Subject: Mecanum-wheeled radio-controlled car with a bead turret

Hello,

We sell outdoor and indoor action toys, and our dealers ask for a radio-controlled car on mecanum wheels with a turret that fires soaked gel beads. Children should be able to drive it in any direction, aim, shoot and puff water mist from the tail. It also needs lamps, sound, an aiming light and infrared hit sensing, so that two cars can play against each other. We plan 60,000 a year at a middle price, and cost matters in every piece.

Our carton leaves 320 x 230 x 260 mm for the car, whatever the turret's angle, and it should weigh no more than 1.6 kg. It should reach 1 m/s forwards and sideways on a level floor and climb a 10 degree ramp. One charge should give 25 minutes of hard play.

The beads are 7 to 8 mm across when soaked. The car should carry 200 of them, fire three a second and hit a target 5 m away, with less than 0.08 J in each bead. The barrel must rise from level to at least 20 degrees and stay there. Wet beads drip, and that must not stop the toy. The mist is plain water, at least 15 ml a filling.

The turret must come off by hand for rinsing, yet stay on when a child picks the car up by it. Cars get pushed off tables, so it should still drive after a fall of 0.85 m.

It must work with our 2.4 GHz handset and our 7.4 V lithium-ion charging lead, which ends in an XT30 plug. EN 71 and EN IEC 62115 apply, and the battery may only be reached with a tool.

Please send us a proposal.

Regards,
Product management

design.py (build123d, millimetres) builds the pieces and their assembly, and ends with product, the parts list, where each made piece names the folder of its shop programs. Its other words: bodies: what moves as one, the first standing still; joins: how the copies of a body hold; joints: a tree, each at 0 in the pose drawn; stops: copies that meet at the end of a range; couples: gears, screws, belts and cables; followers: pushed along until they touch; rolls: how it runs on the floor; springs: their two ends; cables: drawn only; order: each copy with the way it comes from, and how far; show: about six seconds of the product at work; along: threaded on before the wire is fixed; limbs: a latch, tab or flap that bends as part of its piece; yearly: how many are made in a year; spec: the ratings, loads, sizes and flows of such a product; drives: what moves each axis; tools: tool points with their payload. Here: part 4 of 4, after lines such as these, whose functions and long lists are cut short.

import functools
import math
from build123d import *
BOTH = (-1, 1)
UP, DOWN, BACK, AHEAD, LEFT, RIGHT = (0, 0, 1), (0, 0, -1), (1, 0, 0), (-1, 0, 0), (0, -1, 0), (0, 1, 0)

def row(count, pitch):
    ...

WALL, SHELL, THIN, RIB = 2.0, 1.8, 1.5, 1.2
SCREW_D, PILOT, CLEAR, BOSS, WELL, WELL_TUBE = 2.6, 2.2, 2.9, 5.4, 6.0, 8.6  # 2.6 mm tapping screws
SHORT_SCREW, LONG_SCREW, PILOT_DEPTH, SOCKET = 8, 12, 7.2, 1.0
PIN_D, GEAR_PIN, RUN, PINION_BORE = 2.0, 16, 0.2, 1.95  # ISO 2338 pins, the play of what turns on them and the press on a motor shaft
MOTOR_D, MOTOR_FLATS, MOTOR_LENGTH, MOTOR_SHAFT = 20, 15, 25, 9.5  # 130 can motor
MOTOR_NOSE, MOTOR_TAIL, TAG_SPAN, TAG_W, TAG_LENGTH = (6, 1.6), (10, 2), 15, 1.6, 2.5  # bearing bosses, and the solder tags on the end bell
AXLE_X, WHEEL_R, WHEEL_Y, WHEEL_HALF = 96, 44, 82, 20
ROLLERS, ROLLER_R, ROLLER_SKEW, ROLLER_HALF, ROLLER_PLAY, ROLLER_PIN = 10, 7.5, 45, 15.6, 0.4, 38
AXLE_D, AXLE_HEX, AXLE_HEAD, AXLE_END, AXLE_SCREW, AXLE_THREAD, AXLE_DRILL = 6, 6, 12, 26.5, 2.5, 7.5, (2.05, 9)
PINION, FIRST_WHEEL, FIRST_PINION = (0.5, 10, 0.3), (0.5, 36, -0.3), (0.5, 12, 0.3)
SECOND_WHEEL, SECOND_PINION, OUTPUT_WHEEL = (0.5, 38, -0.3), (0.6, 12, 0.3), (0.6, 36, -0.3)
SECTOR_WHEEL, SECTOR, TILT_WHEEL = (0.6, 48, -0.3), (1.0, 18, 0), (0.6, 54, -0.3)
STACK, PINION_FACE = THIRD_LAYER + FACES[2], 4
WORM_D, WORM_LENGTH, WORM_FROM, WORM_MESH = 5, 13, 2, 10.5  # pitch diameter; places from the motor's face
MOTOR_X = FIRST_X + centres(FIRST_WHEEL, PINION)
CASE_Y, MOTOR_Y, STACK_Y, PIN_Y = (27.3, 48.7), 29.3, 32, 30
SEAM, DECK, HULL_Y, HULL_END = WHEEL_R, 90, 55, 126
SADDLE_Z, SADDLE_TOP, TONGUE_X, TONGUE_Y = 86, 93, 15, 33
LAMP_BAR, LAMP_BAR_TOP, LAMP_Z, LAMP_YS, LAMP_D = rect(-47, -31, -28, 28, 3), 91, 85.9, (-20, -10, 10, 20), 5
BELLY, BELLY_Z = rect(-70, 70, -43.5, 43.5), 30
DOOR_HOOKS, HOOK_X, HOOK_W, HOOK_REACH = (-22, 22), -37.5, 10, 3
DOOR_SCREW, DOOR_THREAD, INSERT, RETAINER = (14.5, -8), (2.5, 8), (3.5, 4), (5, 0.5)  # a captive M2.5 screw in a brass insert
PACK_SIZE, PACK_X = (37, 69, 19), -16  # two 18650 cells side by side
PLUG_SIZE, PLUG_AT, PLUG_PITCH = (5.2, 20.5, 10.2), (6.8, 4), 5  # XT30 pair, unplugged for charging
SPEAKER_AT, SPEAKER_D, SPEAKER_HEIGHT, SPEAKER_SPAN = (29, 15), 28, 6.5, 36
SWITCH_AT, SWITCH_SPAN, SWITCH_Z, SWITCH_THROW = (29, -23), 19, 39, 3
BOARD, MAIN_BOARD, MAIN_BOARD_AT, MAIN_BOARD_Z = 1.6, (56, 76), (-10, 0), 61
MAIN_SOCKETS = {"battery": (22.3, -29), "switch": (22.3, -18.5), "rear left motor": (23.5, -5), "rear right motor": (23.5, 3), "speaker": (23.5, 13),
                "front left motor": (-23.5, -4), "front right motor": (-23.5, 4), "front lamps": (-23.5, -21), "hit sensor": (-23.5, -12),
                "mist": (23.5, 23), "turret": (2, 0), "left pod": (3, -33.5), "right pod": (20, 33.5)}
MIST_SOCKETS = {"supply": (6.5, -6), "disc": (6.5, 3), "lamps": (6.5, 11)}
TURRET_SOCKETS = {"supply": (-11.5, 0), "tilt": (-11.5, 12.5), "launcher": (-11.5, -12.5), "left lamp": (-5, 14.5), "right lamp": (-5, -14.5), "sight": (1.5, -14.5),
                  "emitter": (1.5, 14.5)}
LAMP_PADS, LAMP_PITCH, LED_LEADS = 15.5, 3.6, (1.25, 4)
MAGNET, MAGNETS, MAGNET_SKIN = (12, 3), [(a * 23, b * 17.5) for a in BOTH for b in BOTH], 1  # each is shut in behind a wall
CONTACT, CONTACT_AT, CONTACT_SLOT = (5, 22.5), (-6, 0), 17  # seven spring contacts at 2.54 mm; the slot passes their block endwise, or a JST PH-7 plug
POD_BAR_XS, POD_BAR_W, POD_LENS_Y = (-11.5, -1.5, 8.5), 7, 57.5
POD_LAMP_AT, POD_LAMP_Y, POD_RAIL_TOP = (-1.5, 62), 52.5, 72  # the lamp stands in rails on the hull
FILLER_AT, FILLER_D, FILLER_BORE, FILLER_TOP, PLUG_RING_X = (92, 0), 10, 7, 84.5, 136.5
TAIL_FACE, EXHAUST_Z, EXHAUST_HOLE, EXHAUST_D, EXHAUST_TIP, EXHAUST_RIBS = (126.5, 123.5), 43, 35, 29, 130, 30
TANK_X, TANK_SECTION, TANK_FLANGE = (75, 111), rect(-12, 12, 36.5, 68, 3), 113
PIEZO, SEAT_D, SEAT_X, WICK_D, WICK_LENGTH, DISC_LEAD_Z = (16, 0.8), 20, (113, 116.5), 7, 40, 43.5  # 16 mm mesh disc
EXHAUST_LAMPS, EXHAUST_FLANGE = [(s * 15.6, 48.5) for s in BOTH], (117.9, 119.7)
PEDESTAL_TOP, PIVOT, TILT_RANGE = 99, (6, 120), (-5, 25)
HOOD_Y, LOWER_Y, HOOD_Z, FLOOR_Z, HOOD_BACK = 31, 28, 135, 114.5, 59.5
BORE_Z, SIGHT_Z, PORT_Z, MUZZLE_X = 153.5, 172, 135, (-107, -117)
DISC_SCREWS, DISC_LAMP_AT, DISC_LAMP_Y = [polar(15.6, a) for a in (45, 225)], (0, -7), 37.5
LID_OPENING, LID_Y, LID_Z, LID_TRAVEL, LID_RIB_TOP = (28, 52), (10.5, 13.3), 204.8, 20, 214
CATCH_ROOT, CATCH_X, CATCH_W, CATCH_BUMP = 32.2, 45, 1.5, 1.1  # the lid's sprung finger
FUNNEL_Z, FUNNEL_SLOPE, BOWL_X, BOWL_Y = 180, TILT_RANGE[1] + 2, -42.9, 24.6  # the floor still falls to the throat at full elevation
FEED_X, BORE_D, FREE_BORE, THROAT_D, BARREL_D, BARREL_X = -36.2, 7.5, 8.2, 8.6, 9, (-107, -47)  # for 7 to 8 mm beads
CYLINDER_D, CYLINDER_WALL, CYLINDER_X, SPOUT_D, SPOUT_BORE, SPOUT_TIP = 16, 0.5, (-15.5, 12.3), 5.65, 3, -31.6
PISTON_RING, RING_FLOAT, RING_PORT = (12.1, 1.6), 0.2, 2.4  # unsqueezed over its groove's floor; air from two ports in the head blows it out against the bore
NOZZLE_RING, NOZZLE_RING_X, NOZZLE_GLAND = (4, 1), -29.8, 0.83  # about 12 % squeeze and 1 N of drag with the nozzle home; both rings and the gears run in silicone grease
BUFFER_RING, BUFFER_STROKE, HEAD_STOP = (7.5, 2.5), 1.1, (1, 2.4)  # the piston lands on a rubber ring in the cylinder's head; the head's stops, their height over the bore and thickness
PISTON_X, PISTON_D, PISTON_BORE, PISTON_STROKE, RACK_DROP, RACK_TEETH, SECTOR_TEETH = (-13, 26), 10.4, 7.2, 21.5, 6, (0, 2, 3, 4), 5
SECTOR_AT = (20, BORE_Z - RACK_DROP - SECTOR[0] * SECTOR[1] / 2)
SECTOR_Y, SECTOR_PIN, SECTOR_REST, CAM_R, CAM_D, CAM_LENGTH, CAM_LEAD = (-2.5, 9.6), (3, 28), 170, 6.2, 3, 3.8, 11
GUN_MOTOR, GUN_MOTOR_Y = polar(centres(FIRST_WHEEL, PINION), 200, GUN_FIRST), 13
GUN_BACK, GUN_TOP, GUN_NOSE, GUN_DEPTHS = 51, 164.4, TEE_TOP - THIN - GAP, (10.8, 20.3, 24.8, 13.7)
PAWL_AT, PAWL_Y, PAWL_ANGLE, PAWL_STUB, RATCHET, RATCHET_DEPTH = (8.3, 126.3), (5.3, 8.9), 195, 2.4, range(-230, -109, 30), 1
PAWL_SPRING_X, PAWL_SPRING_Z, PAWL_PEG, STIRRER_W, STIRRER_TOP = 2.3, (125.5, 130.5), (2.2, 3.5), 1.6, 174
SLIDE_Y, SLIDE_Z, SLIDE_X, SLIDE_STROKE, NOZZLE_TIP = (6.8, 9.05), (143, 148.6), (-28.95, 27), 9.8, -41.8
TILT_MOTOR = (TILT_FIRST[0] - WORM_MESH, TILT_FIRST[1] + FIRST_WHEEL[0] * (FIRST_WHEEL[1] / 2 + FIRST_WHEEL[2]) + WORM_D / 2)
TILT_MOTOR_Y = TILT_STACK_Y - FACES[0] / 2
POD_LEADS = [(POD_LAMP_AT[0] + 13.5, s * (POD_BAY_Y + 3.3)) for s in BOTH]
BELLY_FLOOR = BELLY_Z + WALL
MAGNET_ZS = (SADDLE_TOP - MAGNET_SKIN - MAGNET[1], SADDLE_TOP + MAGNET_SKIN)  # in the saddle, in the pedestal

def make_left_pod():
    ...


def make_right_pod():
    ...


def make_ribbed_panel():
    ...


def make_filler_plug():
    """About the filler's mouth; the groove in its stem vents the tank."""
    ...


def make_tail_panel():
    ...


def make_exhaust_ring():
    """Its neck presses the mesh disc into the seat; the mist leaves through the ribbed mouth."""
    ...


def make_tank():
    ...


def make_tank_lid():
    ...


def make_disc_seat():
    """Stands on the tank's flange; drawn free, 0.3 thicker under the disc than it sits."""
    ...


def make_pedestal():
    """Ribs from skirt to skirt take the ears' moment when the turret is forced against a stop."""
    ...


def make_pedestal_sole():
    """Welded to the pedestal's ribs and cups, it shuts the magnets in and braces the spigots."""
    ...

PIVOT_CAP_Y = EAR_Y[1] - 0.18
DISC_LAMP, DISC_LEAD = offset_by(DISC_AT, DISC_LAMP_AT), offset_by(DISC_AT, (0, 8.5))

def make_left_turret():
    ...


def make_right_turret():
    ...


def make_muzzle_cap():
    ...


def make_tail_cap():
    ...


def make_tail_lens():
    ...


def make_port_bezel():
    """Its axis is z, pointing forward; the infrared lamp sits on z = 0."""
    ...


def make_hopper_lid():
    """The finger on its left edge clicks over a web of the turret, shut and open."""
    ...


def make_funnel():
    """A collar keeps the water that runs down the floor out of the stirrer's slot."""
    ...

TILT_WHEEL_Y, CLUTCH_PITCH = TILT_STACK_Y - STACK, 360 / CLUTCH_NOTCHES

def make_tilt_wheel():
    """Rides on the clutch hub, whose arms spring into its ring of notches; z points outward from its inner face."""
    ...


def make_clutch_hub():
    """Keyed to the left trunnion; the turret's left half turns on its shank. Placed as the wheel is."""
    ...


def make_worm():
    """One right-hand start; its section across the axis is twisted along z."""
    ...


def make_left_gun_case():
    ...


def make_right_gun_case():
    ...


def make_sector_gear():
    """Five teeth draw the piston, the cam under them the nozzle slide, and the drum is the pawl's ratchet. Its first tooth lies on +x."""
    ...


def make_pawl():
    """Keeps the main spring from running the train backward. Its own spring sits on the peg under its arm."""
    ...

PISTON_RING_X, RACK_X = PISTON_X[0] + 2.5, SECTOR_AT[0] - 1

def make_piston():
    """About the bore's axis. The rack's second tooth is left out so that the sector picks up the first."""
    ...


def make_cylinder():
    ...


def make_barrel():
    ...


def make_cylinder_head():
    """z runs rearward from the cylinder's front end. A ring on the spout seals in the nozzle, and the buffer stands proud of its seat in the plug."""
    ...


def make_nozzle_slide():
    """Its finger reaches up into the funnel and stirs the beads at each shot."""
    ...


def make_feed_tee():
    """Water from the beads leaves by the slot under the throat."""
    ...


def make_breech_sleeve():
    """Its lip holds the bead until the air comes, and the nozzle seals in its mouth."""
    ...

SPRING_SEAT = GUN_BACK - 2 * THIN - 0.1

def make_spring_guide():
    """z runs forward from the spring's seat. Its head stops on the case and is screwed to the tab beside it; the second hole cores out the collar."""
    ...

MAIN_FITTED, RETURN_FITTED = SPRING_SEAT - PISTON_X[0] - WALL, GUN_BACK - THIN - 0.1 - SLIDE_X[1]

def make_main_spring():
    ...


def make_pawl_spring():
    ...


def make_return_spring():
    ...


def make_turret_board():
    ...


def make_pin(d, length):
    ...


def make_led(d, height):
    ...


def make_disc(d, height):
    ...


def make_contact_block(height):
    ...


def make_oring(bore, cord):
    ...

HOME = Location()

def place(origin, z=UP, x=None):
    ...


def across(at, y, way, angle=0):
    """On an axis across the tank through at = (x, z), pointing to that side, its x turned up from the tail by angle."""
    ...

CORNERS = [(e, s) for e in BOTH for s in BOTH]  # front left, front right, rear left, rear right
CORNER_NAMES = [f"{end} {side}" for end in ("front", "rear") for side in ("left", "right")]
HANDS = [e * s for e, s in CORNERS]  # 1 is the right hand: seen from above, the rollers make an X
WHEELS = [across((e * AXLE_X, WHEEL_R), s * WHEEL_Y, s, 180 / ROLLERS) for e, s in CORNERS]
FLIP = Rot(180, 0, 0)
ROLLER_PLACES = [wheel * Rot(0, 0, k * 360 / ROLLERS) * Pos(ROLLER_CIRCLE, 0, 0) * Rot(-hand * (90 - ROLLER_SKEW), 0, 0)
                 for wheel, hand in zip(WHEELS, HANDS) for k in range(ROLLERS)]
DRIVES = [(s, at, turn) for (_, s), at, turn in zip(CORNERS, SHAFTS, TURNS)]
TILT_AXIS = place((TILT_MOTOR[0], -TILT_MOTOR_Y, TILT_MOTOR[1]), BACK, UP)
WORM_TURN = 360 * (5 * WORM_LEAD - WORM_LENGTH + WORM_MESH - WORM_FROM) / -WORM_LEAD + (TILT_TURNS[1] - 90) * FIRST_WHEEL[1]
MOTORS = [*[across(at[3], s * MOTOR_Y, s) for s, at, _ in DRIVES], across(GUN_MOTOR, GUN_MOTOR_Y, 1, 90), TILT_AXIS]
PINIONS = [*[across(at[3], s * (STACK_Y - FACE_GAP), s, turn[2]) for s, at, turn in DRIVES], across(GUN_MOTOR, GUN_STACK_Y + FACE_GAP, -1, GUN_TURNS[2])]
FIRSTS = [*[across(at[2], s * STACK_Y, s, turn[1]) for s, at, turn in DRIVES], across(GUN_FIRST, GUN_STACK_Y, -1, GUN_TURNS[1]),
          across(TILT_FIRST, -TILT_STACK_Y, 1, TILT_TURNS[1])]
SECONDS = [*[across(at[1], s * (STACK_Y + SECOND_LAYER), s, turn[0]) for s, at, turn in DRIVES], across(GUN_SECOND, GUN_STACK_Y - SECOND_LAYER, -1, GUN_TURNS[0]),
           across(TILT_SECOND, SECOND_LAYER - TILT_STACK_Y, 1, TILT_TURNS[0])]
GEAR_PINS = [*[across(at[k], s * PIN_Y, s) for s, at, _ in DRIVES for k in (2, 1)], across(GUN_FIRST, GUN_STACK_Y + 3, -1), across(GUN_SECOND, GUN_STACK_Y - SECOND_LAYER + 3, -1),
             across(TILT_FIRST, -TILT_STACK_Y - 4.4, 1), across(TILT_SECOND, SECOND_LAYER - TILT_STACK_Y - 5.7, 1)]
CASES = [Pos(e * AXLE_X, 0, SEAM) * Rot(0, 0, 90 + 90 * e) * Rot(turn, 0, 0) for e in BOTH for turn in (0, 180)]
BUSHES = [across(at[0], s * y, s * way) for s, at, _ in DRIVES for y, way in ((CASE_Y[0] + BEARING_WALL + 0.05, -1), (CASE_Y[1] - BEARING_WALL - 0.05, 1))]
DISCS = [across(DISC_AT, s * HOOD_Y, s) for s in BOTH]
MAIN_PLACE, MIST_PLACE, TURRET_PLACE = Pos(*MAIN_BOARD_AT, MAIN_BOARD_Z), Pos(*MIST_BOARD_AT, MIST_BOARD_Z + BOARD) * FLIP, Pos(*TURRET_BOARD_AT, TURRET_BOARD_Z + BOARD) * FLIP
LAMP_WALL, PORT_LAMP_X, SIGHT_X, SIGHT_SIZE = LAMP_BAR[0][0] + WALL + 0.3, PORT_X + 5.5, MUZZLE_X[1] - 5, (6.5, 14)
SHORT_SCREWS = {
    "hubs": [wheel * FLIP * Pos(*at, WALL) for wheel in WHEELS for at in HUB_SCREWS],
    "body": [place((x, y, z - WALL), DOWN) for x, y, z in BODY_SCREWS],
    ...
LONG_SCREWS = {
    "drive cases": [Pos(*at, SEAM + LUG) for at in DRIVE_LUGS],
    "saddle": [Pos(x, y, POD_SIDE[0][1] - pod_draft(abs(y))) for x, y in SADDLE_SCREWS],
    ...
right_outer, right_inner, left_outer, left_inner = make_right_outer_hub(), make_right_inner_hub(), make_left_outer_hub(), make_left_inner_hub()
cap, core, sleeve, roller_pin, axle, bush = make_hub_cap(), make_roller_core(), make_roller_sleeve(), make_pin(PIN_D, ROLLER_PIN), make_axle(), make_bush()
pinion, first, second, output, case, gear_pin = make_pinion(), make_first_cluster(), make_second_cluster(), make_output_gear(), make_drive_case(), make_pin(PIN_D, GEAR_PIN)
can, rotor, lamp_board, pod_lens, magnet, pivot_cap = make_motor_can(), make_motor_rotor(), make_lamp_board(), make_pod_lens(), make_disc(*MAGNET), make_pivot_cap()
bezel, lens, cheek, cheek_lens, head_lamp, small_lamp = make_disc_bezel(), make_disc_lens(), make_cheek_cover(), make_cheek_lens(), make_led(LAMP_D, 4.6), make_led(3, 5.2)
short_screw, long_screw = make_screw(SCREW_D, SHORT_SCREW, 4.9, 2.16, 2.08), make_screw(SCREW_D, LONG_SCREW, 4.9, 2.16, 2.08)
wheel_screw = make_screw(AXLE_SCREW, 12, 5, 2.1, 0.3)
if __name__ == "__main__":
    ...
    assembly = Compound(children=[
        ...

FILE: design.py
        HOME * make_left_pod(),  # Left pod-1
        HOME * make_right_pod(),  # Right pod-1
        *[across(POD_LAMP_AT, s * POD_LENS_Y, s, 90 + 90 * s) * pod_lens for s in BOTH],  # Pod lens
        HOME * make_ribbed_panel(),  # Ribbed panel-1
        Pos(*FILLER_AT, FILLER_TOP) * make_filler_plug(),  # Filler plug-1
        HOME * make_tank(),  # Tank-1
        HOME * make_tank_lid(),  # Tank lid-1
        place((TANK_X[0], 0, EXHAUST_Z), BACK) * make_disc(WICK_D, WICK_LENGTH),  # Wick-1
        place((SEAT_X[0], 0, EXHAUST_Z), BACK) * make_disc_seat(),  # Disc seat-1
        place((SEAT_X[1] - 1 - PIEZO[1], 0, EXHAUST_Z), BACK) * make_disc(*PIEZO),  # Mist disc-1
        HOME * make_exhaust_ring(),  # Exhaust ring-1
        HOME * make_tail_panel(),  # Tail panel-1
        *[place((TANK_X[1] - 1, *at), BACK) * small_lamp for at in EXHAUST_LAMPS],  # Exhaust lamp
        *[at * case for at in CASES],  # Drive case
        *[at * can for at in MOTORS],  # Motor can
        *[at * rotor for at in MOTORS],  # Motor rotor
        *[at * pinion for at in PINIONS],  # Pinion
        *[at * first for at in FIRSTS],  # First cluster
        *[at * second for at in SECONDS],  # Second cluster
        *[at * gear_pin for at in GEAR_PINS],  # Gear pin
        *[across(at[0], s * (STACK_Y + STACK), -s) * output for s, at, _ in DRIVES],  # Output gear
        *[at * bush for at in BUSHES],  # Bush
        *[wheel * Pos(0, 0, -WALL - AXLE_HEAD) * axle for wheel in WHEELS],  # Axle
        *[wheel * right_outer for wheel, hand in zip(WHEELS, HANDS) if hand > 0],  # Right outer hub
        *[wheel * FLIP * right_inner for wheel, hand in zip(WHEELS, HANDS) if hand > 0],  # Right inner hub
        *[wheel * left_outer for wheel, hand in zip(WHEELS, HANDS) if hand < 0],  # Left outer hub
        *[wheel * FLIP * left_inner for wheel, hand in zip(WHEELS, HANDS) if hand < 0],  # Left inner hub
        *[wheel * cap for wheel in WHEELS],  # Hub cap
        *[wheel * Pos(0, 0, 2 * WALL) * wheel_screw for wheel in WHEELS],  # Wheel screw
        *[at * core for at in ROLLER_PLACES],  # Roller core
        *[at * sleeve for at in ROLLER_PLACES],  # Roller sleeve
        *[at * Pos(0, 0, -ROLLER_PIN / 2) * roller_pin for at in ROLLER_PLACES],  # Roller pin
        *[Pos(*at, z) * magnet for z in MAGNET_ZS for at in MAGNETS],  # Magnet
        Pos(*CONTACT_AT, SADDLE_TOP - 4) * make_contact_block(4),  # Contact pins-1
        Pos(*CONTACT_AT, SADDLE_TOP) * make_contact_block(PEDESTAL_TOP - SHELL - SADDLE_TOP),  # Contact pads-1
        HOME * make_pedestal(),  # Pedestal-1
        HOME * make_pedestal_sole(),  # Pedestal sole-1
        *[across(PIVOT, s * PIVOT_CAP_Y, s) * pivot_cap for s in BOTH],  # Pivot cap
        across(PIVOT, -TILT_WHEEL_Y, -1) * make_tilt_wheel(),  # Tilt wheel-1
        across(PIVOT, -TILT_WHEEL_Y, -1) * make_clutch_hub(),  # Clutch hub-1
        TILT_AXIS * Pos(0, 0, WORM_FROM) * Rot(0, 0, WORM_TURN) * make_worm(),  # Worm-1
        HOME * make_left_turret(),  # Left turret-1
        HOME * make_right_turret(),  # Right turret-1
        HOME * make_muzzle_cap(),  # Muzzle cap-1
        place((SIGHT_X, 0, SIGHT_Z), BACK) * make_disc(*SIGHT_SIZE),  # Sight-1
        place((PORT_LAMP_X, 0, PORT_Z), AHEAD) * make_port_bezel(),  # Port bezel-1
        place((PORT_LAMP_X + 1, 0, PORT_Z), AHEAD) * make_led(3, 5.2),  # Emitter-1
        HOME * make_tail_cap(),  # Tail cap-1
        HOME * make_tail_lens(),  # Tail lens-1
        TURRET_PLACE * make_turret_board(),  # Turret board-1
        *[at * bezel for at in DISCS],  # Disc bezel
        *[at * lens for at in DISCS],  # Disc lens
        *[at * cheek for at in DISCS],  # Cheek cover
        *[at * cheek_lens for at in DISCS],  # Cheek lens
        HOME * make_hopper_lid(),  # Hopper lid-1
        HOME * make_funnel(),  # Funnel-1
        HOME * make_left_gun_case(),  # Left gun case-1
        HOME * make_right_gun_case(),  # Right gun case-1
        across(SECTOR_AT, SECTOR_Y[0], 1, SECTOR_REST) * make_sector_gear(),  # Sector gear-1
        across(SECTOR_AT, 1.6 - GUN_DEPTHS[0], 1) * make_pin(*SECTOR_PIN),  # Sector pin-1
        HOME * make_pawl(),  # Pawl-1
        Pos(PAWL_SPRING_X, sum(PAWL_Y) / 2, PAWL_SPRING_Z[0]) * make_pawl_spring(),  # Pawl spring-1
        Pos(0, 0, BORE_Z) * make_piston(),  # Piston-1
        place((PISTON_RING_X, 0, BORE_Z), BACK) * make_oring(*PISTON_RING),  # Piston ring-1
        place((NOZZLE_RING_X, 0, BORE_Z), BACK) * make_oring(*NOZZLE_RING),  # Nozzle ring-1
        place((CYLINDER_X[0], 0, BORE_Z), BACK) * make_cylinder(),  # Cylinder-1
        place((CYLINDER_X[0], 0, BORE_Z), BACK) * make_cylinder_head(),  # Cylinder head-1
        place((CYLINDER_X[0] + BUFFER_RING[1] / 2, 0, BORE_Z), BACK) * make_oring(*BUFFER_RING),  # Piston buffer-1
        place((SPRING_SEAT, 0, BORE_Z), AHEAD) * make_spring_guide(),  # Spring guide-1
        place((SPRING_SEAT, 0, BORE_Z), AHEAD) * make_main_spring(),  # Main spring-1
        HOME * make_nozzle_slide(),  # Nozzle slide-1
        place((SLIDE_X[1], -7, SLIDE_Z[0] + 1.9), BACK) * make_return_spring(),  # Return spring-1
        HOME * make_feed_tee(),  # Feed tee-1
        place((BARREL_X[1], 0, BORE_Z), BACK) * make_breech_sleeve(),  # Breech sleeve-1
        place((BARREL_X[0], 0, BORE_Z), BACK) * make_barrel(),  # Barrel-1
        *[at * short_screw for places in SHORT_SCREWS.values() for at in places],  # Short screw
        *[at * long_screw for places in LONG_SCREWS.values() for at in places],  # Long screw
    ])


# The product

def copies(name, *numbers):
    return [f"{name}-{n}" for n in numbers]


def one(*names):
    return [f"{name}-1" for name in names]


def screws(use, sizes=SHORT_SCREWS):
    uses = [name for name, places in sizes.items() for _ in places]
    return [f"{'Short' if sizes is SHORT_SCREWS else 'Long'} screw-{k + 1}" for k, name in enumerate(uses) if name == use]


def made(name, material, finish, **more):
    return {name: {"folder": name.lower().replace(" ", "_"), "material": material, "finish": finish, **more}}


def all_made(names, material, finish):
    return {key: piece for name in names for key, piece in made(name, material, finish).items()}


BLACK, WHITE, GREY, SMOKE, CYAN, IVORY = "#1b1b1d plastic", "#f1f1f1 plastic", "#3c3d40 plastic", "#333335 plastic", "#1fcdf5 plastic", "#ece6d2 plastic"
ACETAL, MOTOR = "acetal (POM)", "130 brushed DC motor 7.4 V 1.5 A stalled, 13000 rpm, knurled 2 mm shaft, with suppression capacitor"
SWITCH, CONTACTS = "slide switch SPST 12 V 5 A with ears", "spring contact connector, 7 pins at 2.54 mm, 2 A"
PIECES = {
    **all_made(("Tub", "Upper body", "Battery door", "Speaker clamp", "Ribbed panel", "Tail panel", "Drive case", "Hub cap", "Port bezel"), "ABS", BLACK),
    **all_made(("Saddle", "Left pod", "Right pod", "Pedestal", "Pedestal sole", "Pivot cap", "Tank", "Tank lid"), "ABS", WHITE),
    **all_made(("Left turret", "Right turret", "Cheek cover", "Hopper lid", "Funnel"), "ABS", WHITE),
    **all_made(("Muzzle cap", "Tail cap", "Disc bezel"), "ABS", GREY),
    **all_made(("Left gun case", "Right gun case", "Feed tee", "Cylinder head"), "ABS", IVORY),
    **all_made(("Right outer hub", "Right inner hub", "Left outer hub", "Left inner hub"), "PC", SMOKE),
    **all_made(("Pod lens", "Exhaust ring", "Tail lens", "Disc lens", "Cheek lens"), "PC", CYAN),
    **all_made(("Pinion", "First cluster", "Second cluster", "Output gear", "Bush", "Tilt wheel", "Clutch hub"), ACETAL, IVORY),
    **all_made(("Sector gear", "Pawl", "Piston", "Nozzle slide", "Spring guide"), ACETAL, IVORY),
    **all_made(("Main board", "Mist board", "Turret board", "Lamp board"), "FR4", "green plastic"),
    **all_made(("Disc seat", "Breech sleeve"), "silicone", "white rubber"),
    **all_made(("Main spring", "Return spring", "Pawl spring"), "stainless steel 304", "stainless steel"),
    **made("Worm", "PA6", IVORY),
    **made("Roller core", "PC", "#f07a1a plastic"),
    **made("Roller sleeve", "TPE", "#6c6c6e plastic"),
    **made("Filler plug", "TPE", BLACK),
    **made("Axle", "bolt steel 23MnB4", "zinc steel"),
    **made("Cylinder", "brass C260", "brass"),
    **made("Barrel", "aluminium 6063-T6", "aluminium"),
    "Short screw": {"bought": f"TAPPING {SCREW_D}x{SHORT_SCREW}"},
    "Long screw": {"bought": f"TAPPING {SCREW_D}x{LONG_SCREW}"},
    "Wheel screw": {"bought": f"ISO7045 M{AXLE_SCREW}x12", "finish": "blackened steel"},
    "Roller pin": {"bought": f"ISO2338 2x{ROLLER_PIN}"},
    "Gear pin": {"bought": f"ISO2338 2x{GEAR_PIN}"},
    "Sector pin": {"bought": "ISO2338 %dx%d" % SECTOR_PIN},
    "Magnet": {"bought": "MAGNET %dx%d" % MAGNET},
    "Piston ring": {"bought": "ORING %gx%g" % PISTON_RING},
    "Nozzle ring": {"bought": "ORING %gx%g" % NOZZLE_RING},
    "Piston buffer": {"bought": "ORING %gx%g" % BUFFER_RING},  # NBR, 70 Shore A
    "Door screw": {"bought": "ISO7045 M%gx%g" % DOOR_THREAD},
    "Door insert": {"bought": f"INSERT M{DOOR_THREAD[0]}x{INSERT[1]}"},
    "Door washer": {"bought": "nylon screw retainer for M2.5, 5 x 0.5", "material": "PA6", "finish": "white plastic", "grams": 0.01},
    "Motor can": {"bought": MOTOR, "material": "steel", "finish": "zinc steel", "grams": 12},
    "Motor rotor": {"bought": MOTOR, "material": "steel", "finish": "steel", "grams": 6},
    "Battery pack": {"bought": "lithium-ion battery pack 2S 18650, 7.4 V 2000 mAh, with protection board and thermistor", "finish": "blue plastic", "grams": 95},
    "Battery plug": {"bought": "XT30 connector, plug and socket mated, 15 A", "finish": "yellow plastic", "grams": 2},
    "Speaker": {"bought": "speaker 28 mm 32 ohm 0.5 W", "finish": "black plastic", "grams": 6},
    "Switch body": {"bought": SWITCH, "material": "steel", "finish": "zinc steel", "grams": 1.5},
    "Switch knob": {"bought": SWITCH, "finish": "black plastic", "grams": 0.3},
    "Contact pins": {"bought": CONTACTS + ", plunger side", "finish": "black plastic", "grams": 1},
    "Contact pads": {"bought": CONTACTS + ", pad side", "finish": "black plastic", "grams": 1},
    "Head lamp": {"bought": "straw-hat LED lamp 5 mm, cyan, 3 V 20 mA", "finish": "#8fe3ee plastic", "grams": 0.2},
    "Exhaust lamp": {"bought": "LED 3", "finish": CYAN},
    "Emitter": {"bought": "LED 3", "finish": "#15151c plastic"},  # an infrared diode in that package
    "Hit sensor": {"bought": "infrared receiver 38 kHz 3.3 V", "finish": "black plastic", "grams": 0.5},
    "Sight": {"bought": "class 1 laser diode module 6.5 x 14, 3 V 20 mA", "material": "brass", "finish": "brass", "grams": 2},
    "Mist disc": {"bought": "piezo mesh atomiser disc 16 mm 110 kHz 1.5 W", "material": "stainless steel", "finish": "stainless steel", "grams": 0.7},
    "Wick": {"bought": "fibre wick 7 x 40", "material": "felt", "finish": "white felt", "grams": 0.4},
}


def hub(k, plate):
    return f"{'Right' if HANDS[k] > 0 else 'Left'} {plate} hub-{k // 2 + 1}"


def wheel_rollers(k):
    return range(k * ROLLERS + 1, (k + 1) * ROLLERS + 1)


def hinge(name, on, at, axis=RIGHT, **more):
    return {"name": name, "type": "hinge", "on": on, "moves": name, "at": list(at), "axis": list(axis), **more}


def slide(name, on, at, axis, travel, **more):
    return {"name": name, "type": "slide", "on": on, "moves": name, "at": list(at), "axis": list(axis), "range": [0, travel], **more}


def axis_of(location):
    return tuple(Plane(location).z_dir)


def ratio(wheel, pinion):
    return wheel[1] / pinion[1]


TRAINS = [*CORNER_NAMES, "launcher", "tilt"]
CARRIERS = ["frame"] * 4 + ["tilt"] * 2
BODIES = {
    "frame": one("Tub"),  # the tilt wheel stands with the frame until its clutch slips, and the pedestal until it is lifted off its magnets
    **{f"{name} wheel": [hub(k, "outer"), hub(k, "inner"), *[f"{piece}-{k + 1}" for piece in ("Hub cap", "Wheel screw", "Axle", "Output gear")], *screws("hubs")[3 * k:3 * k + 3],
                         *copies("Roller pin", *wheel_rollers(k))] for k, name in enumerate(CORNER_NAMES)},
    **{f"roller {n}": [f"Roller core-{n}", f"Roller sleeve-{n}"] for n in range(1, 4 * ROLLERS + 1)},
    **{f"{name} second gear": [f"Second cluster-{n}"] for n, name in enumerate(TRAINS, 1)},
    **{f"{name} first gear": [f"First cluster-{n}"] for n, name in enumerate(TRAINS, 1)},
    **{f"{name} rotor": [f"Motor rotor-{n}", "Worm-1" if name == "tilt" else f"Pinion-{n}"] for n, name in enumerate(TRAINS, 1)},
    "tilt": [*one("Left turret", "Right turret", "Muzzle cap", "Sight", "Port bezel", "Emitter", "Tail cap", "Tail lens", "Turret board", "Funnel", "Left gun case",
                  "Right gun case", "Sector pin", "Cylinder", "Cylinder head", "Nozzle ring", "Spring guide", "Main spring", "Return spring", "Pawl spring", "Feed tee",
                  "Breech sleeve", "Barrel", "Piston buffer"),
             *[copy for name in ("Disc bezel", "Disc lens", "Cheek cover", "Cheek lens") for copy in copies(name, 1, 2)], *copies("Lamp board", 3, 4), *copies("Motor can", 5, 6),
             *copies("Gear pin", 9, 10, 11, 12),
             *[copy for use in ("turret", "launcher", "spring guide", "disc lamps", "trim") for copy in screws(use)], *screws("launcher", LONG_SCREWS), *screws("caps", LONG_SCREWS)],
    "sector": one("Sector gear"), "pawl": one("Pawl"), "piston": one("Piston", "Piston ring"), "nozzle": one("Nozzle slide"), "lid": one("Hopper lid"),
    "switch": one("Switch knob"),
}
JOINTS = [
    *[hinge(f"{name} wheel", "frame", wheel.position) for name, wheel in zip(CORNER_NAMES, WHEELS)],
    hinge("tilt", "frame", (PIVOT[0], 0, PIVOT[1]), range=list(TILT_RANGE)),
    hinge("sector", "tilt", (SECTOR_AT[0], 0, SECTOR_AT[1])),
    hinge("pawl", "tilt", (PAWL_AT[0], PAWL_Y[0], PAWL_AT[1]), range=[0, 6]),
    slide("piston", "tilt", (PISTON_X[0], 0, BORE_Z), BACK, PISTON_STROKE),
    slide("nozzle", "tilt", (SLIDE_X[0], 0, BORE_Z), BACK, SLIDE_STROKE),
    slide("lid", "tilt", (LID_OPENING[1], 0, LID_Z), AHEAD, LID_TRAVEL, holds_by=one("Hopper lid", "Left turret")),
    slide("switch", "frame", (*SWITCH_AT, SWITCH_Z), RIGHT, SWITCH_THROW),
    *[hinge(f"{name} {part}", on, at.position, BACK if at is TILT_AXIS else RIGHT)
      for part, places in (("second gear", SECONDS), ("first gear", FIRSTS), ("rotor", MOTORS)) for name, on, at in zip(TRAINS, CARRIERS, places)],
    *[hinge(f"roller {n + 1}", f"{CORNER_NAMES[n // ROLLERS]} wheel", at.position, axis_of(at)) for n, at in enumerate(ROLLER_PLACES)],
]
OUTPUTS = [*[(f"{name} wheel", f"Output gear-{n}", -ratio(OUTPUT_WHEEL, SECOND_PINION)) for n, name in enumerate(CORNER_NAMES, 1)],
           ("sector", "Sector gear-1", -ratio(SECTOR_WHEEL, SECOND_PINION)), ("tilt", "Tilt wheel-1", ratio(TILT_WHEEL, SECOND_PINION))]
COUPLES = [couple for n, (name, (joint, gear, last)) in enumerate(zip(TRAINS, OUTPUTS), 1) for couple in (
    {"follows": f"{name} second gear", "drive": joint, "ratio": last, "between": [f"Second cluster-{n}", gear]},
    {"follows": f"{name} first gear", "drive": f"{name} second gear", "ratio": -ratio(SECOND_WHEEL, FIRST_PINION), "between": [f"First cluster-{n}", f"Second cluster-{n}"]},
    {"follows": f"{name} rotor", "drive": f"{name} first gear", "ratio": -FIRST_WHEEL[1] if name == "tilt" else -ratio(FIRST_WHEEL, PINION),
     "between": [BODIES[f"{name} rotor"][1], f"First cluster-{n}"]})]
JOINS = [
    *[[f"Roller sleeve-{n}", f"Roller core-{n}", "overmould"] for n in range(1, 4 * ROLLERS + 1)],
    *[[*BODIES[f"{name} rotor"], "press"] for name in TRAINS], *[[f"Output gear-{n}", f"Axle-{n}", "press"] for n in range(1, 5)],
    *[[f"Magnet-{n}", "Saddle-1" if n <= len(MAGNETS) else "Pedestal-1", "glue"] for n in range(1, 2 * len(MAGNETS) + 1)],
    *[[f"Magnet-{n}", f"Magnet-{n + len(MAGNETS)}", "magnet"] for n in range(1, len(MAGNETS) + 1)],  # each pair pulls 10 N through its two skins
    *[[copy, "Upper body-1", "glue"] for copy in (*copies("Head lamp", 1, 2, 3, 4), "Hit sensor-1")], *[[copy, "Tank-1", "glue"] for copy in copies("Exhaust lamp", 1, 2)],
    *[[copy, "Pedestal-1", "press"] for copy in copies("Pivot cap", 1, 2)],
    [*one("Contact pins", "Saddle"), "glue"], [*one("Contact pads", "Pedestal"), "glue"], [*one("Sight", "Muzzle cap"), "glue"], [*one("Emitter", "Port bezel"), "glue"],
    [*one("Port bezel", "Left turret"), "glue"], [*one("Tank lid", "Tank"), "weld"], [*one("Pedestal sole", "Pedestal"), "weld"],
    [*one("Door insert", "Tub"), "press"], [*one("Door washer", "Door screw"), "press"],
    [*one("Filler plug", "Tank"), "press"],  # a soft push fit that is pulled out by hand to fill the tank
    [*one("Cylinder head", "Cylinder"), "glue"], [*one("Barrel", "Feed tee"), "glue"],
    [*one("Piston buffer", "Cylinder head"), "glue"],  # rubber-toughened cyanoacrylate, before the cylinder is greased
    *[[f"Wheel screw-{n}", f"Axle-{n}", "glue"] for n in range(1, 5)],  # a thread locker
]


def put(names, way=None, travel=30, **more):
    return {"put": [names] if isinstance(names, str) else list(names), **({"from": list(way), "travel": travel} if way else {}), **more}


def group(name, *steps):
    return {"group": name, "steps": list(steps)}


def sideways(s):
    return (0, s, 0)


def motor_steps(n, way):
    return group(f"motor {n}", put([f"Motor can-{n}", f"Motor rotor-{n}"]), put(BODIES[f"{TRAINS[n - 1]} rotor"][1], way, 15))


def drive_steps(end):
    """One axle: each train is meshed in a jig, then laid in the lower case half."""
    steps = [put(f"Drive case-{2 * end + 1}", UP)]
    for n in (2 * end + 1, 2 * end + 2):
        e, s = CORNERS[n - 1]
        steps += [motor_steps(n, sideways(s)), group(f"first {n}", put(f"Gear pin-{2 * n - 1}"), put(f"First cluster-{n}", sideways(s), 20)),
                  group(f"second {n}", put(f"Gear pin-{2 * n}"), put(f"Second cluster-{n}", sideways(s), 20)),
                  group(f"axle {n}", put(f"Axle-{n}"), *[put(copy, sideways(-s)) for copy in (f"Bush-{2 * n}", f"Output gear-{n}", f"Bush-{2 * n - 1}")]),
                  group(f"train {n}", put(f"@motor {n}"), *[put(f"@{shaft} {n}", sideways(s), 40) for shaft in ("first", "second")], put(f"@axle {n}", (e, 0, 0), 20)),
                  put(f"@train {n}", UP)]
    return [*steps, put(f"Drive case-{2 * end + 2}", UP), put(screws("drive cases", LONG_SCREWS)[4 * end:4 * end + 4], UP, 15)]


def wheel_steps(k):
    out = sideways(CORNERS[k][1])
    rollers = [group(f"roller {n}", put(f"Roller core-{n}"), put(f"Roller sleeve-{n}", axis_of(ROLLER_PLACES[n - 1]), 40),
                     put(f"Roller pin-{n}", axis_of(ROLLER_PLACES[n - 1]), 40)) for n in wheel_rollers(k)]
    return [*rollers, group(f"wheel {k + 1}", put(hub(k, "inner")), put([f"@roller {n}" for n in wheel_rollers(k)], out), put(hub(k, "outer"), out),
                            put(screws("hubs")[3 * k:3 * k + 3], sideways(-out[1]), 20)),
            put(f"@wheel {k + 1}", out), put(f"Hub cap-{k + 1}", out), put(f"Wheel screw-{k + 1}", out)]


def trim_steps(n, s):
    """Lamp, disc and cheek on one turret half."""
    return [put(f"Lamp board-{n + 2}", sideways(s)), put(screws("disc lamps")[n - 1], sideways(s)),
            group(f"disc {n}", put(f"Disc bezel-{n}"), put(f"Disc lens-{n}", sideways(-s))), group(f"cheek {n}", put(f"Cheek cover-{n}"), put(f"Cheek lens-{n}", sideways(-s))),
            put(f"@disc {n}", sideways(s)), put(f"@cheek {n}", sideways(s)), put(screws("trim")[3 * n - 3:3 * n], sideways(-s))]


def pod_steps(n, s):
    return [group(f"pod {n}", put(f"{'Left' if s < 0 else 'Right'} pod-1"),
                  *[put(copy, sideways(-s)) for copy in (f"Pod lens-{n}", screws("pod lenses")[n - 1])]), put(f"@pod {n}", sideways(s), 40)]

LAUNCHER = [
    motor_steps(5, RIGHT),
    group("piston", put("Piston-1"), put("Piston ring-1", AHEAD, 10)),
    group("pawl", put("Pawl-1"), put("Pawl spring-1", DOWN, 10)),
    group("breech", put("Feed tee-1"), put("Breech sleeve-1", AHEAD), put("Barrel-1", AHEAD)),
    group("cylinder head", put("Cylinder head-1"), put("Piston buffer-1", BACK, 10)),
    group("air unit", put("Cylinder-1"), put("@cylinder head", AHEAD), put("Nozzle ring-1", AHEAD, 10), put("@piston", BACK, 40),
          put("Nozzle slide-1", path=[[-6, 0, 0], [0, -20, 0]]), put("@breech", AHEAD)),
    group("launcher", put("Left gun case-1"), put([*copies("Gear pin", 9, 10), "Sector pin-1"], RIGHT), put("@air unit", RIGHT), put("Return spring-1", RIGHT), put("@pawl", RIGHT),
          put("Sector gear-1", RIGHT), put("Second cluster-5", RIGHT),
          put("@motor 5", RIGHT, 40), put("First cluster-5", RIGHT), put("Right gun case-1", RIGHT, 40), put(screws("launcher"), RIGHT),
          put("Main spring-1", BACK, 75), put("Spring guide-1", BACK, 40), put(screws("spring guide"), RIGHT), put("Funnel-1", UP)),
]
TURRET = [
    *LAUNCHER, motor_steps(6, BACK),
    group("muzzle", put("Muzzle cap-1"), put("Sight-1", BACK)), group("port", put("Port bezel-1"), put("Emitter-1", BACK)),
    group("tail", put("Tail cap-1"), put("Tail lens-1", AHEAD)),
    group("right half", put("Right turret-1"), *trim_steps(2, 1)),
    group("turret", put("Left turret-1"), *trim_steps(1, -1), put(copies("Gear pin", 11, 12), RIGHT, 40), put("First cluster-6", RIGHT, 40), put("@motor 6", RIGHT, 45),
          put("Second cluster-6", RIGHT, 40), put("Tilt wheel-1", RIGHT, 40), put("Clutch hub-1", RIGHT, 40),
          put("@launcher", RIGHT, 60), put(screws("launcher", LONG_SCREWS), RIGHT), put("@muzzle", AHEAD), put("@port", RIGHT), put("Turret board-1", RIGHT, 50),
          put("@tail", RIGHT, 50), put("Hopper lid-1", RIGHT),
          put("@right half", RIGHT, 60), put(screws("turret") + screws("caps", LONG_SCREWS), RIGHT, 60)),
    # the pad block hangs out of the shut turret on its lead; it is passed down through the pedestal's slot, turned, and pushed up into its pocket
    group("head", put("Pedestal-1"), put(copies("Magnet", 5, 6, 7, 8), DOWN), put("Pedestal sole-1", DOWN), put("@turret", UP, 40), put("Pivot cap-1", LEFT),
          put("Pivot cap-2", RIGHT), put(screws("trunnions"), DOWN, 40), put("Contact pads-1", DOWN)),
]
ORDER = [
    put("Tub-1"), put("Door insert-1", DOWN), *drive_steps(0), *drive_steps(1),
    put("Speaker-1", UP), put("Speaker clamp-1", UP), put(one("Switch body", "Switch knob"), UP), put(screws("speaker") + screws("switch"), UP), put("Main board-1", UP),
    put(screws("main board"), UP),
    group("mist unit", put("Tank-1"), put("Tank lid-1", AHEAD), put(copies("Exhaust lamp", 1, 2), AHEAD, 40),
          *[put(copy, BACK, 40) for copy in one("Wick", "Disc seat", "Mist disc", "Exhaust ring", "Tail panel")], put(screws("exhaust", LONG_SCREWS), AHEAD, 45)),
    put("@mist unit", UP, 50), put(screws("tank"), UP, 40),
    group("saddle", put("Saddle-1"), put(copies("Magnet", 1, 2, 3, 4), DOWN), put("Contact pins-1", UP)),
    group("top", put("Upper body-1"), put(copies("Head lamp", 1, 2, 3, 4) + one("Hit sensor"), path=[[6, 0, 0], [0, 0, -50]]), put("Ribbed panel-1", UP),
          put(screws("panel"), DOWN, 40), put("Mist board-1", DOWN, 40), put(screws("mist board"), DOWN, 40), put(copies("Lamp board", 1, 2), UP, 40), put("@saddle", UP)),
    # every lead of the top is plugged in while it is held that high over the tub
    put("@top", UP, 70), put(screws("body"), DOWN, 50), put("Filler plug-1", UP), *pod_steps(1, -1), *pod_steps(2, 1),
    put(screws("saddle", LONG_SCREWS), UP), put(screws("pod feet"), DOWN),
    *[step for k in range(4) for step in wheel_steps(k)],
    put("Battery pack-1", DOWN), put("Battery plug-1", DOWN), put("Door washer-1", DOWN),
    put("Battery door-1", turn={"at": [HOOK_X, 0, BELLY_Z], "axis": list(RIGHT), "angle": 15}, path=[[4.8, 0, -1.3], [0, 0, -20]]), put("Door screw-1", DOWN),
    *TURRET, put("@head", UP),
]

# Wiring. A run is (the step from wire to wire, its corners), and the corners are rounded to BEND diameters
POWER_WIRE, MOTOR_WIRE, THIN_WIRE, BEND, PITCH = 1.4, 1.1, 0.8, 4, 2  # 22, 26 and 30 AWG; JST PH sockets
RED_BLACK, RIBBON = ("red", "black"), ("red", "orange", "yellow", "green", "blue", "white", "black")
ALONG, ABREAST, FLIPPED, CLOSE = (PITCH, 0, 0), (0, PITCH, 0), (0, -PITCH, 0), (0, -1.2, 0)
PLUG_Z = BELLY_FLOOR + PLUG_SIZE[2] / 2
LOOP_Z, LOW_LOOP_Z = 74, 161  # where the wires turn over the main board and under the turret board
STACKED, SLACK_Z = (0, 0, 1.2), 64  # leads between tub and top lie in a loop over the drive cases


def rounded(corners, r):
    """Places and directions along straight runs and arcs."""
    ways = [(b - a).normalized() for a, b in zip(corners, corners[1:])]
    through = [(corners[0], ways[0])]
    for corner, a, b in zip(corners[1:], ways, ways[1:]):
        half = math.radians(a.get_angle(b)) / 2
        arc = [(corner - a * r * math.tan(half), a), (corner + (b - a).normalized() * (r / math.cos(half) - r), (a + b).normalized()), (corner + b * r * math.tan(half), b)]
        through += arc if half > 0.2 else arc[::2] if half > 0.05 else arc[1:2]
    return [*through, (corners[-1], ways[-1])]


def wires(colours, d, *runs, on=lambda at: "frame"):
    ways = [rounded([Vector(corner) + Vector(step) * k for step, *corners in runs for corner in corners], BEND * d) for k in row(len(colours), 1)]
    return [{"d": d, "finish": f"{colour} plastic", "through": [[on(at), [round(v, 2) for v in at], [round(v, 3) for v in way]] for at, way in through]}
            for colour, through in zip(colours, ways)]


def turret_wires(colours, d, *runs):
    return wires(colours, d, *runs, on=lambda at: "tilt" if at.Z > FLOOR_Z or at.X > PIVOT[0] else "frame")


def plugged(board, at, step, to_z):
    """The run from a socket's pads straight out to that height."""
    pad = (board * Pos(*at, BOARD)).position
    return step, tuple(pad), (pad.X, pad.Y, to_z)


def from_main(name, step=ABREAST, to_z=LOOP_Z):
    return plugged(MAIN_PLACE, MAIN_SOCKETS[name], step, to_z)


def from_mist(name, to_z):
    return plugged(MIST_PLACE, MIST_SOCKETS[name], FLIPPED, to_z)


def from_turret(name, to_z=LOW_LOOP_Z):
    return plugged(TURRET_PLACE, TURRET_SOCKETS[name], FLIPPED, to_z)


def at_plug(end):
    return (0, 0, PLUG_PITCH), (PLUG_AT[0], PLUG_AT[1] + end * PLUG_SIZE[1] / 2, PLUG_Z)


def arriving(run):
    return run[0], *run[:0:-1]


def motor_wires(name, e, s):
    """Through the notch in the drive case to the motor's tags; the far one's wire passes between the two tail bearings."""
    x, drop, y, tip = e * (AXLE_X - MOTOR_X), 37 if e > 0 else -41.5, 0.8 * s, s * (MOTOR_Y - MOTOR_LENGTH - TAG_LENGTH)
    return wires(RED_BLACK, MOTOR_WIRE, from_main(f"{name} motor", to_z=LOOP_Z - 2), (ABREAST, (drop + 2.5 * e, 3 * s, LOOP_Z - 2)), ((1.4 * e, 0, 1.4), (drop, y, SEAM)),
                 ((0.8 * e, 0, 1.4), (x - 10.7 * e, y, SEAM)), ((e * TAG_SPAN, 0, 1.2), (x - 2 * e, y, SEAM)), ((e * TAG_SPAN, 0, 0), (x, tip, SEAM)))


def pod_wires(name, s):
    """Red goes to the lamp board's plus pad, which lies ahead on the right and behind on the left."""
    (x, y), lamp = POD_LEADS[s > 0], (POD_LAMP_AT[0], s * (POD_LAMP_Y - BOARD), POD_LAMP_AT[1] + LAMP_PADS)
    return wires(RED_BLACK, THIN_WIRE, from_main(name, ALONG), ((1.2, 0, 1.2), (x + 11, s * 41, LOOP_Z)), ((1.2, 0, 0), (x + 11, s * 41, 47), (x, y, 47)),
                 ((0, 1.2, 0), (x, y, POD_RAIL_TOP + 3)), ((s * LAMP_PITCH, 0, 0), (lamp[0], s * 46.5, lamp[2]), lamp))


def head_lamp_wires(s):
    """Two lamps in series."""
    x, (inner, outer) = LAMP_WALL + 1 + LED_LEADS[1], (s * y for y in LAMP_YS[2:])
    tags = lambda y, turn: [(x + turn, y, LAMP_Z), (x, y, LAMP_Z)]
    lead, middle = s * LED_LEADS[0], (inner + outer) / 2
    step = (0, inner - outer - 2 * lead, 0)
    slack = (STACKED, (-78 + 4 * s, -30 - 3 * s, SLACK_Z), (-78 + 4 * s, middle, SLACK_Z))
    return [*wires(RED_BLACK, THIN_WIRE, from_main("front lamps", to_z=LOOP_Z + s), slack, (step, (x + 4, middle, 78.5), *tags(middle, 4))),
            *wires(["white"], THIN_WIRE, (ABREAST, *tags(inner + lead, 4)[::-1], *tags(outer - lead, 4)))]


def exhaust_wires():
    """The two lamps are in series; the link runs over the tank."""
    x, (y, z), lead, over = TANK_X[1] - 1 - LED_LEADS[1], EXHAUST_LAMPS[1], LED_LEADS[0], TANK_SECTION[2][1] + 2.5
    link = [(x, y - lead, z), (x - 6, y - lead, z), (x - 6, y - lead, over)]
    return [*wires(RED_BLACK, THIN_WIRE, from_mist("lamps", SLACK_Z + 2), (STACKED, (60, 40, SLACK_Z + 2), (68, 40, SLACK_Z), (68, 28, SLACK_Z)),
                   ((0, -2 * (y + lead), 0), (68, 0, 62), (92, 0, 62), (98, 0, z), (x, 0, z))),
            *wires(["white"], THIN_WIRE, (ABREAST, *link, *[(u, -v, w) for u, v, w in link[::-1]])),
            *wires(RED_BLACK, THIN_WIRE, from_mist("disc", SLACK_Z - 3),
                   (STACKED, (60, -48, SLACK_Z - 3), (70, -48, SLACK_Z - 3), (70, -19, 60), (88, -19, 52), (98, -19, DISC_LEAD_Z), (SEAT_X[1] - 0.6, -19, DISC_LEAD_Z),
                    (SEAT_X[1] - 0.6, -PIEZO[0] / 2, DISC_LEAD_Z)))]


def disc_lamp_wires(name, s):
    """The right one has a loop, to be plugged in before its half is put on."""
    x, z = DISC_LEAD
    way = [(54, 22, 163), (52, 22, 135), (42, 22, 135), (40, 22, z)] if s > 0 else [(56, -20, 163), (38, -21, 163), (26, -22, z)]
    return turret_wires(RED_BLACK, THIN_WIRE, from_turret(name, 163), (CLOSE, *way), (STACKED, (x, s * 23, z)), ((1.2 * s, 0, 0), (x, s * 32, z)),
                        ((s * LAMP_PITCH, 0, 0), (x, s * DISC_LAMP_Y, z)))


# Rails: the 7.4 V pack feeds V+ through the switch and a 4 A resettable fuse (3.8 A with everything at its rating); a regulator makes 3.3 V (under 50 mA).
#   AUX, behind a 0.5 A resettable fuse, feeds the 30 AWG leads of speaker, head lamps, pod lamps and mist board.
#   TURRET lies behind a 1.1 A resettable fuse and a transistor, which the seated turret turns on through a contact of its own: bared pins are dead.
# Main board: two DRV8833 double bridges (1.5 A a motor, with short-circuit and heat cut-outs) drive the four wheel motors, each through a 0.6 A resettable fuse;
#   transistors switch speaker, head lamps and pod lamps; the hit sensor goes to a controller pin.
# Mist board (AUX, ground, 110 kHz pulse): a coil stage drives the mesh disc, and a resistor feeds the exhaust lamps.
# Turret board (TURRET, up, down, fire, infrared, seated, ground; through the seven 2 A spring contacts): one DRV8833 limits the tilt motor to 0.6 A and the
#   launcher motor to 1.25 A, which a 0.6 A resettable fuse cuts off in a jam; resistors feed sight, emitter, disc lamps and tail lamps (0.07 A).
CABLES = [
    *wires(RED_BLACK, POWER_WIRE, from_main("battery", (0, 4, 0), 80), ((0, 2.5, 0), (25, -29, 80), (25, -25, 57.3), (5.7, -25, 57.3)),
           ((0, 2.5, PLUG_PITCH), (PLUG_AT[0], -25, PLUG_Z)), at_plug(-1)),
    *wires(RED_BLACK, POWER_WIRE, at_plug(1), ((0, 0, PLUG_PITCH), (PLUG_AT[0], 20, PLUG_Z)), ((0, 0, 2), (PACK_X + PACK_SIZE[0] / 2 - 0.1, 29, PLUG_Z + 5))),
    *wires(["red"] * 2, POWER_WIRE, from_main("switch", (0, 3, 0), 80), ((0, 4, 0), (*SWITCH_AT, 80), (*SWITCH_AT, SWITCH_Z + 6.6))),
    *[wire for name, corner in zip(CORNER_NAMES, CORNERS) for wire in motor_wires(name, *corner)],
    *wires(RED_BLACK, THIN_WIRE, from_main("speaker"), (ABREAST, (SPEAKER_AT[0] + 11, SPEAKER_AT[1], LOOP_Z), (SPEAKER_AT[0] + 11, SPEAKER_AT[1], BELLY_FLOOR + 3.3))),
    *wires((*RED_BLACK, "yellow"), THIN_WIRE, from_main("mist"), (ABREAST, (26, 23, LOOP_Z), (26, 23, 58)), (STACKED, (46, 40, 58)), arriving(from_mist("supply", 58))),
    *exhaust_wires(), *head_lamp_wires(-1), *head_lamp_wires(1), *pod_wires("left pod", -1), *pod_wires("right pod", 1),
    *wires(("yellow", "black", "red"), THIN_WIRE, from_main("hit sensor"), (STACKED, (-68, -10, SLACK_Z), (-68, 0, SLACK_Z)),
           ((0, 1.5, 0), (LAMP_WALL + 7, 0, 79), (LAMP_WALL + 7, 0, LAMP_Z), (LAMP_WALL + 3, 0, LAMP_Z))),
    *wires(RIBBON, MOTOR_WIRE, from_main("turret"), (ABREAST, (34, 0, LOOP_Z), (34, 0, 83)), ((0, 2.3, 0), (*CONTACT_AT, 81)), ((0, 2.5, 0), (*CONTACT_AT, SADDLE_TOP - 4))),
    *turret_wires(RIBBON, MOTOR_WIRE, (ABREAST, (*CONTACT_AT, PEDESTAL_TOP - SHELL)),
                  ((0, 1.2, 0), (*CONTACT_AT, 105), (1, 0, 108), (12, -4.4, 108), (12, -4.4, 117.5), (-2, 4.4, 117.5), (-2, 4.4, 108.3), (12, 4.4, 108.3), (21, 0, 117.7),
                   (59.3, 0, 117.9), (59.3, 0, LOW_LOOP_Z - 2)), arriving(plugged(TURRET_PLACE, TURRET_SOCKETS["supply"], ABREAST, LOW_LOOP_Z + 2))),
    *turret_wires(RED_BLACK, MOTOR_WIRE, from_turret("tilt"), (STACKED, (-20, -12.5, LOW_LOOP_Z)),
                  ((0, 0, TAG_SPAN), (-20, -TILT_MOTOR_Y, TILT_MOTOR[1]), (TILT_MOTOR[0] - MOTOR_LENGTH - TAG_LENGTH, -TILT_MOTOR_Y, TILT_MOTOR[1]))),
    *turret_wires(RED_BLACK, MOTOR_WIRE, from_turret("launcher"), (CLOSE, (20, 14, LOW_LOOP_Z)),
                  ((-1.2, 0, 0), (-4, 14, 165.7), (-4, -4, 165.7), (-25, -21, 165.7), (-25, -21, 150)),
                  ((0, 0, -TAG_SPAN), (GUN_MOTOR[0], -21, GUN_MOTOR[1]), (GUN_MOTOR[0], GUN_MOTOR_Y - MOTOR_LENGTH - TAG_LENGTH, GUN_MOTOR[1]))),
    *disc_lamp_wires("left lamp", -1), *disc_lamp_wires("right lamp", 1),
    *turret_wires(RED_BLACK, THIN_WIRE, from_turret("sight"), (CLOSE, (55, 17, 159), (-40, 17, 159), (-48, 8, 163), (-58, 2, 166), (-90, 0, SIGHT_Z),
                                                               (SIGHT_X + SIGHT_SIZE[1], 0, SIGHT_Z))),
    *turret_wires(RED_BLACK, THIN_WIRE, from_turret("emitter"), (CLOSE, (56, -18, 159), (36, -24, 159), (24, -24, 168), (-39, -24, 168)), ((0, 0, -1.2), (-39, -15, PORT_Z)),
                  ((0, -2 * LED_LEADS[0], 0), (-39, 0, PORT_Z), (PORT_LAMP_X + 1 + LED_LEADS[1], 0, PORT_Z))),
]

product = {
    "name": "Mecanum gel-bead tank",
    "yearly": 60000,
    "pieces": PIECES,
    "bodies": BODIES,
    "joins": JOINS,
    "joints": JOINTS,
    "stops": [{"joint": "tilt", "at": angle, "between": one("Left turret", "Pedestal")} for angle in TILT_RANGE],
    "couples": COUPLES,
    "followers": [{"joint": "piston", "between": one("Piston", "Sector gear"), "toward": -1}, {"joint": "nozzle", "between": one("Nozzle slide", "Sector gear"), "toward": -1},
                  {"joint": "pawl", "between": one("Pawl", "Sector gear"), "toward": 1}, {"joint": "lid catch", "between": ["lid catch", "Left turret-1"], "toward": -1}],
    "limbs": [{"name": "lid catch", "of": "Hopper lid-1", "box": [[CATCH_ROOT, -LID_Y[1] - 2, LID_Z - 1], [CATCH_X + 2.5, 1.5 * CATCH_W - LID_Y[1], LID_Z + 3]],
               "at": [CATCH_ROOT, CATCH_W / 2 - LID_Y[1], LID_Z], "axis": list(UP), "range": [0, 5]}],
    "springs": [{"copy": "Main spring-1", "from": ["tilt", [SPRING_SEAT, 0, BORE_Z]], "to": ["piston", [SPRING_SEAT - MAIN_FITTED, 0, BORE_Z]]},
                {"copy": "Return spring-1", "from": ["nozzle", [SLIDE_X[1], -7, SLIDE_Z[0] + 1.9]], "to": ["tilt", [SLIDE_X[1] + RETURN_FITTED, -7, SLIDE_Z[0] + 1.9]]},
                {"copy": "Pawl spring-1", **{end: [body, [PAWL_SPRING_X, sum(PAWL_Y) / 2, z]] for end, body, z in zip(("from", "to"), ("tilt", "pawl"), PAWL_SPRING_Z)}}],
    "drives": [*[{"joint": f"{name} wheel", "by": [f"Motor can-{n}", f"Motor rotor-{n}"], "rated": 0.08, "peak": 0.2, "speed": 2280} for n, name in enumerate(CORNER_NAMES, 1)],
               {"joint": "sector", "by": ["Motor can-5", "Motor rotor-5"], "rated": 0.11, "peak": 0.22, "speed": 1440},  # the bridge's current limit sets the peak
               {"joint": "tilt", "by": ["Motor can-6", "Motor rotor-6"], "rated": 0.25, "peak": 0.4, "speed": 30}],  # pulsed down to a fifth of its speed; the clutch sets the peak
    "tools": [{"on": "Funnel-1", "at": [0, 0, FUNNEL_Z + 8], "payload_kg": 0.066}],  # 300 soaked beads
    # the same four drives also run it sideways and spin it on the spot
    "rolls": {"along": list(AHEAD), "wheels": [[f"{name} wheel", *copies("Roller sleeve", *wheel_rollers(k))] for k, name in enumerate(CORNER_NAMES)]},
    "cables": CABLES,
    "order": ORDER,
    "show": [{"move": {"lid": LID_TRAVEL}, "seconds": 0.6}, {"move": {"lid": 0, "switch": SWITCH_THROW}, "seconds": 0.6}, {"light": True, "seconds": 0.3},
             {"move": {"roll": 220}, "seconds": 1.5},
             {"move": {"tilt": TILT_RANGE[1]}, "seconds": 1}, {"move": {"sector": 720}, "seconds": 1.5, "steady": True},
             {"move": {"tilt": TILT_RANGE[0], "roll": 0}, "seconds": 1.5}],
    "spec": {"size": [280, 200, 220], "grams": 1430, "volts": 7.4,
             "flows": [{"of": "air", "bar": 0.2, "in": [CYLINDER_X[0] + 1.5, 0, BORE_Z], "out": [BARREL_X[0] + 2, 0, BORE_Z], "bore": 3}]},
}
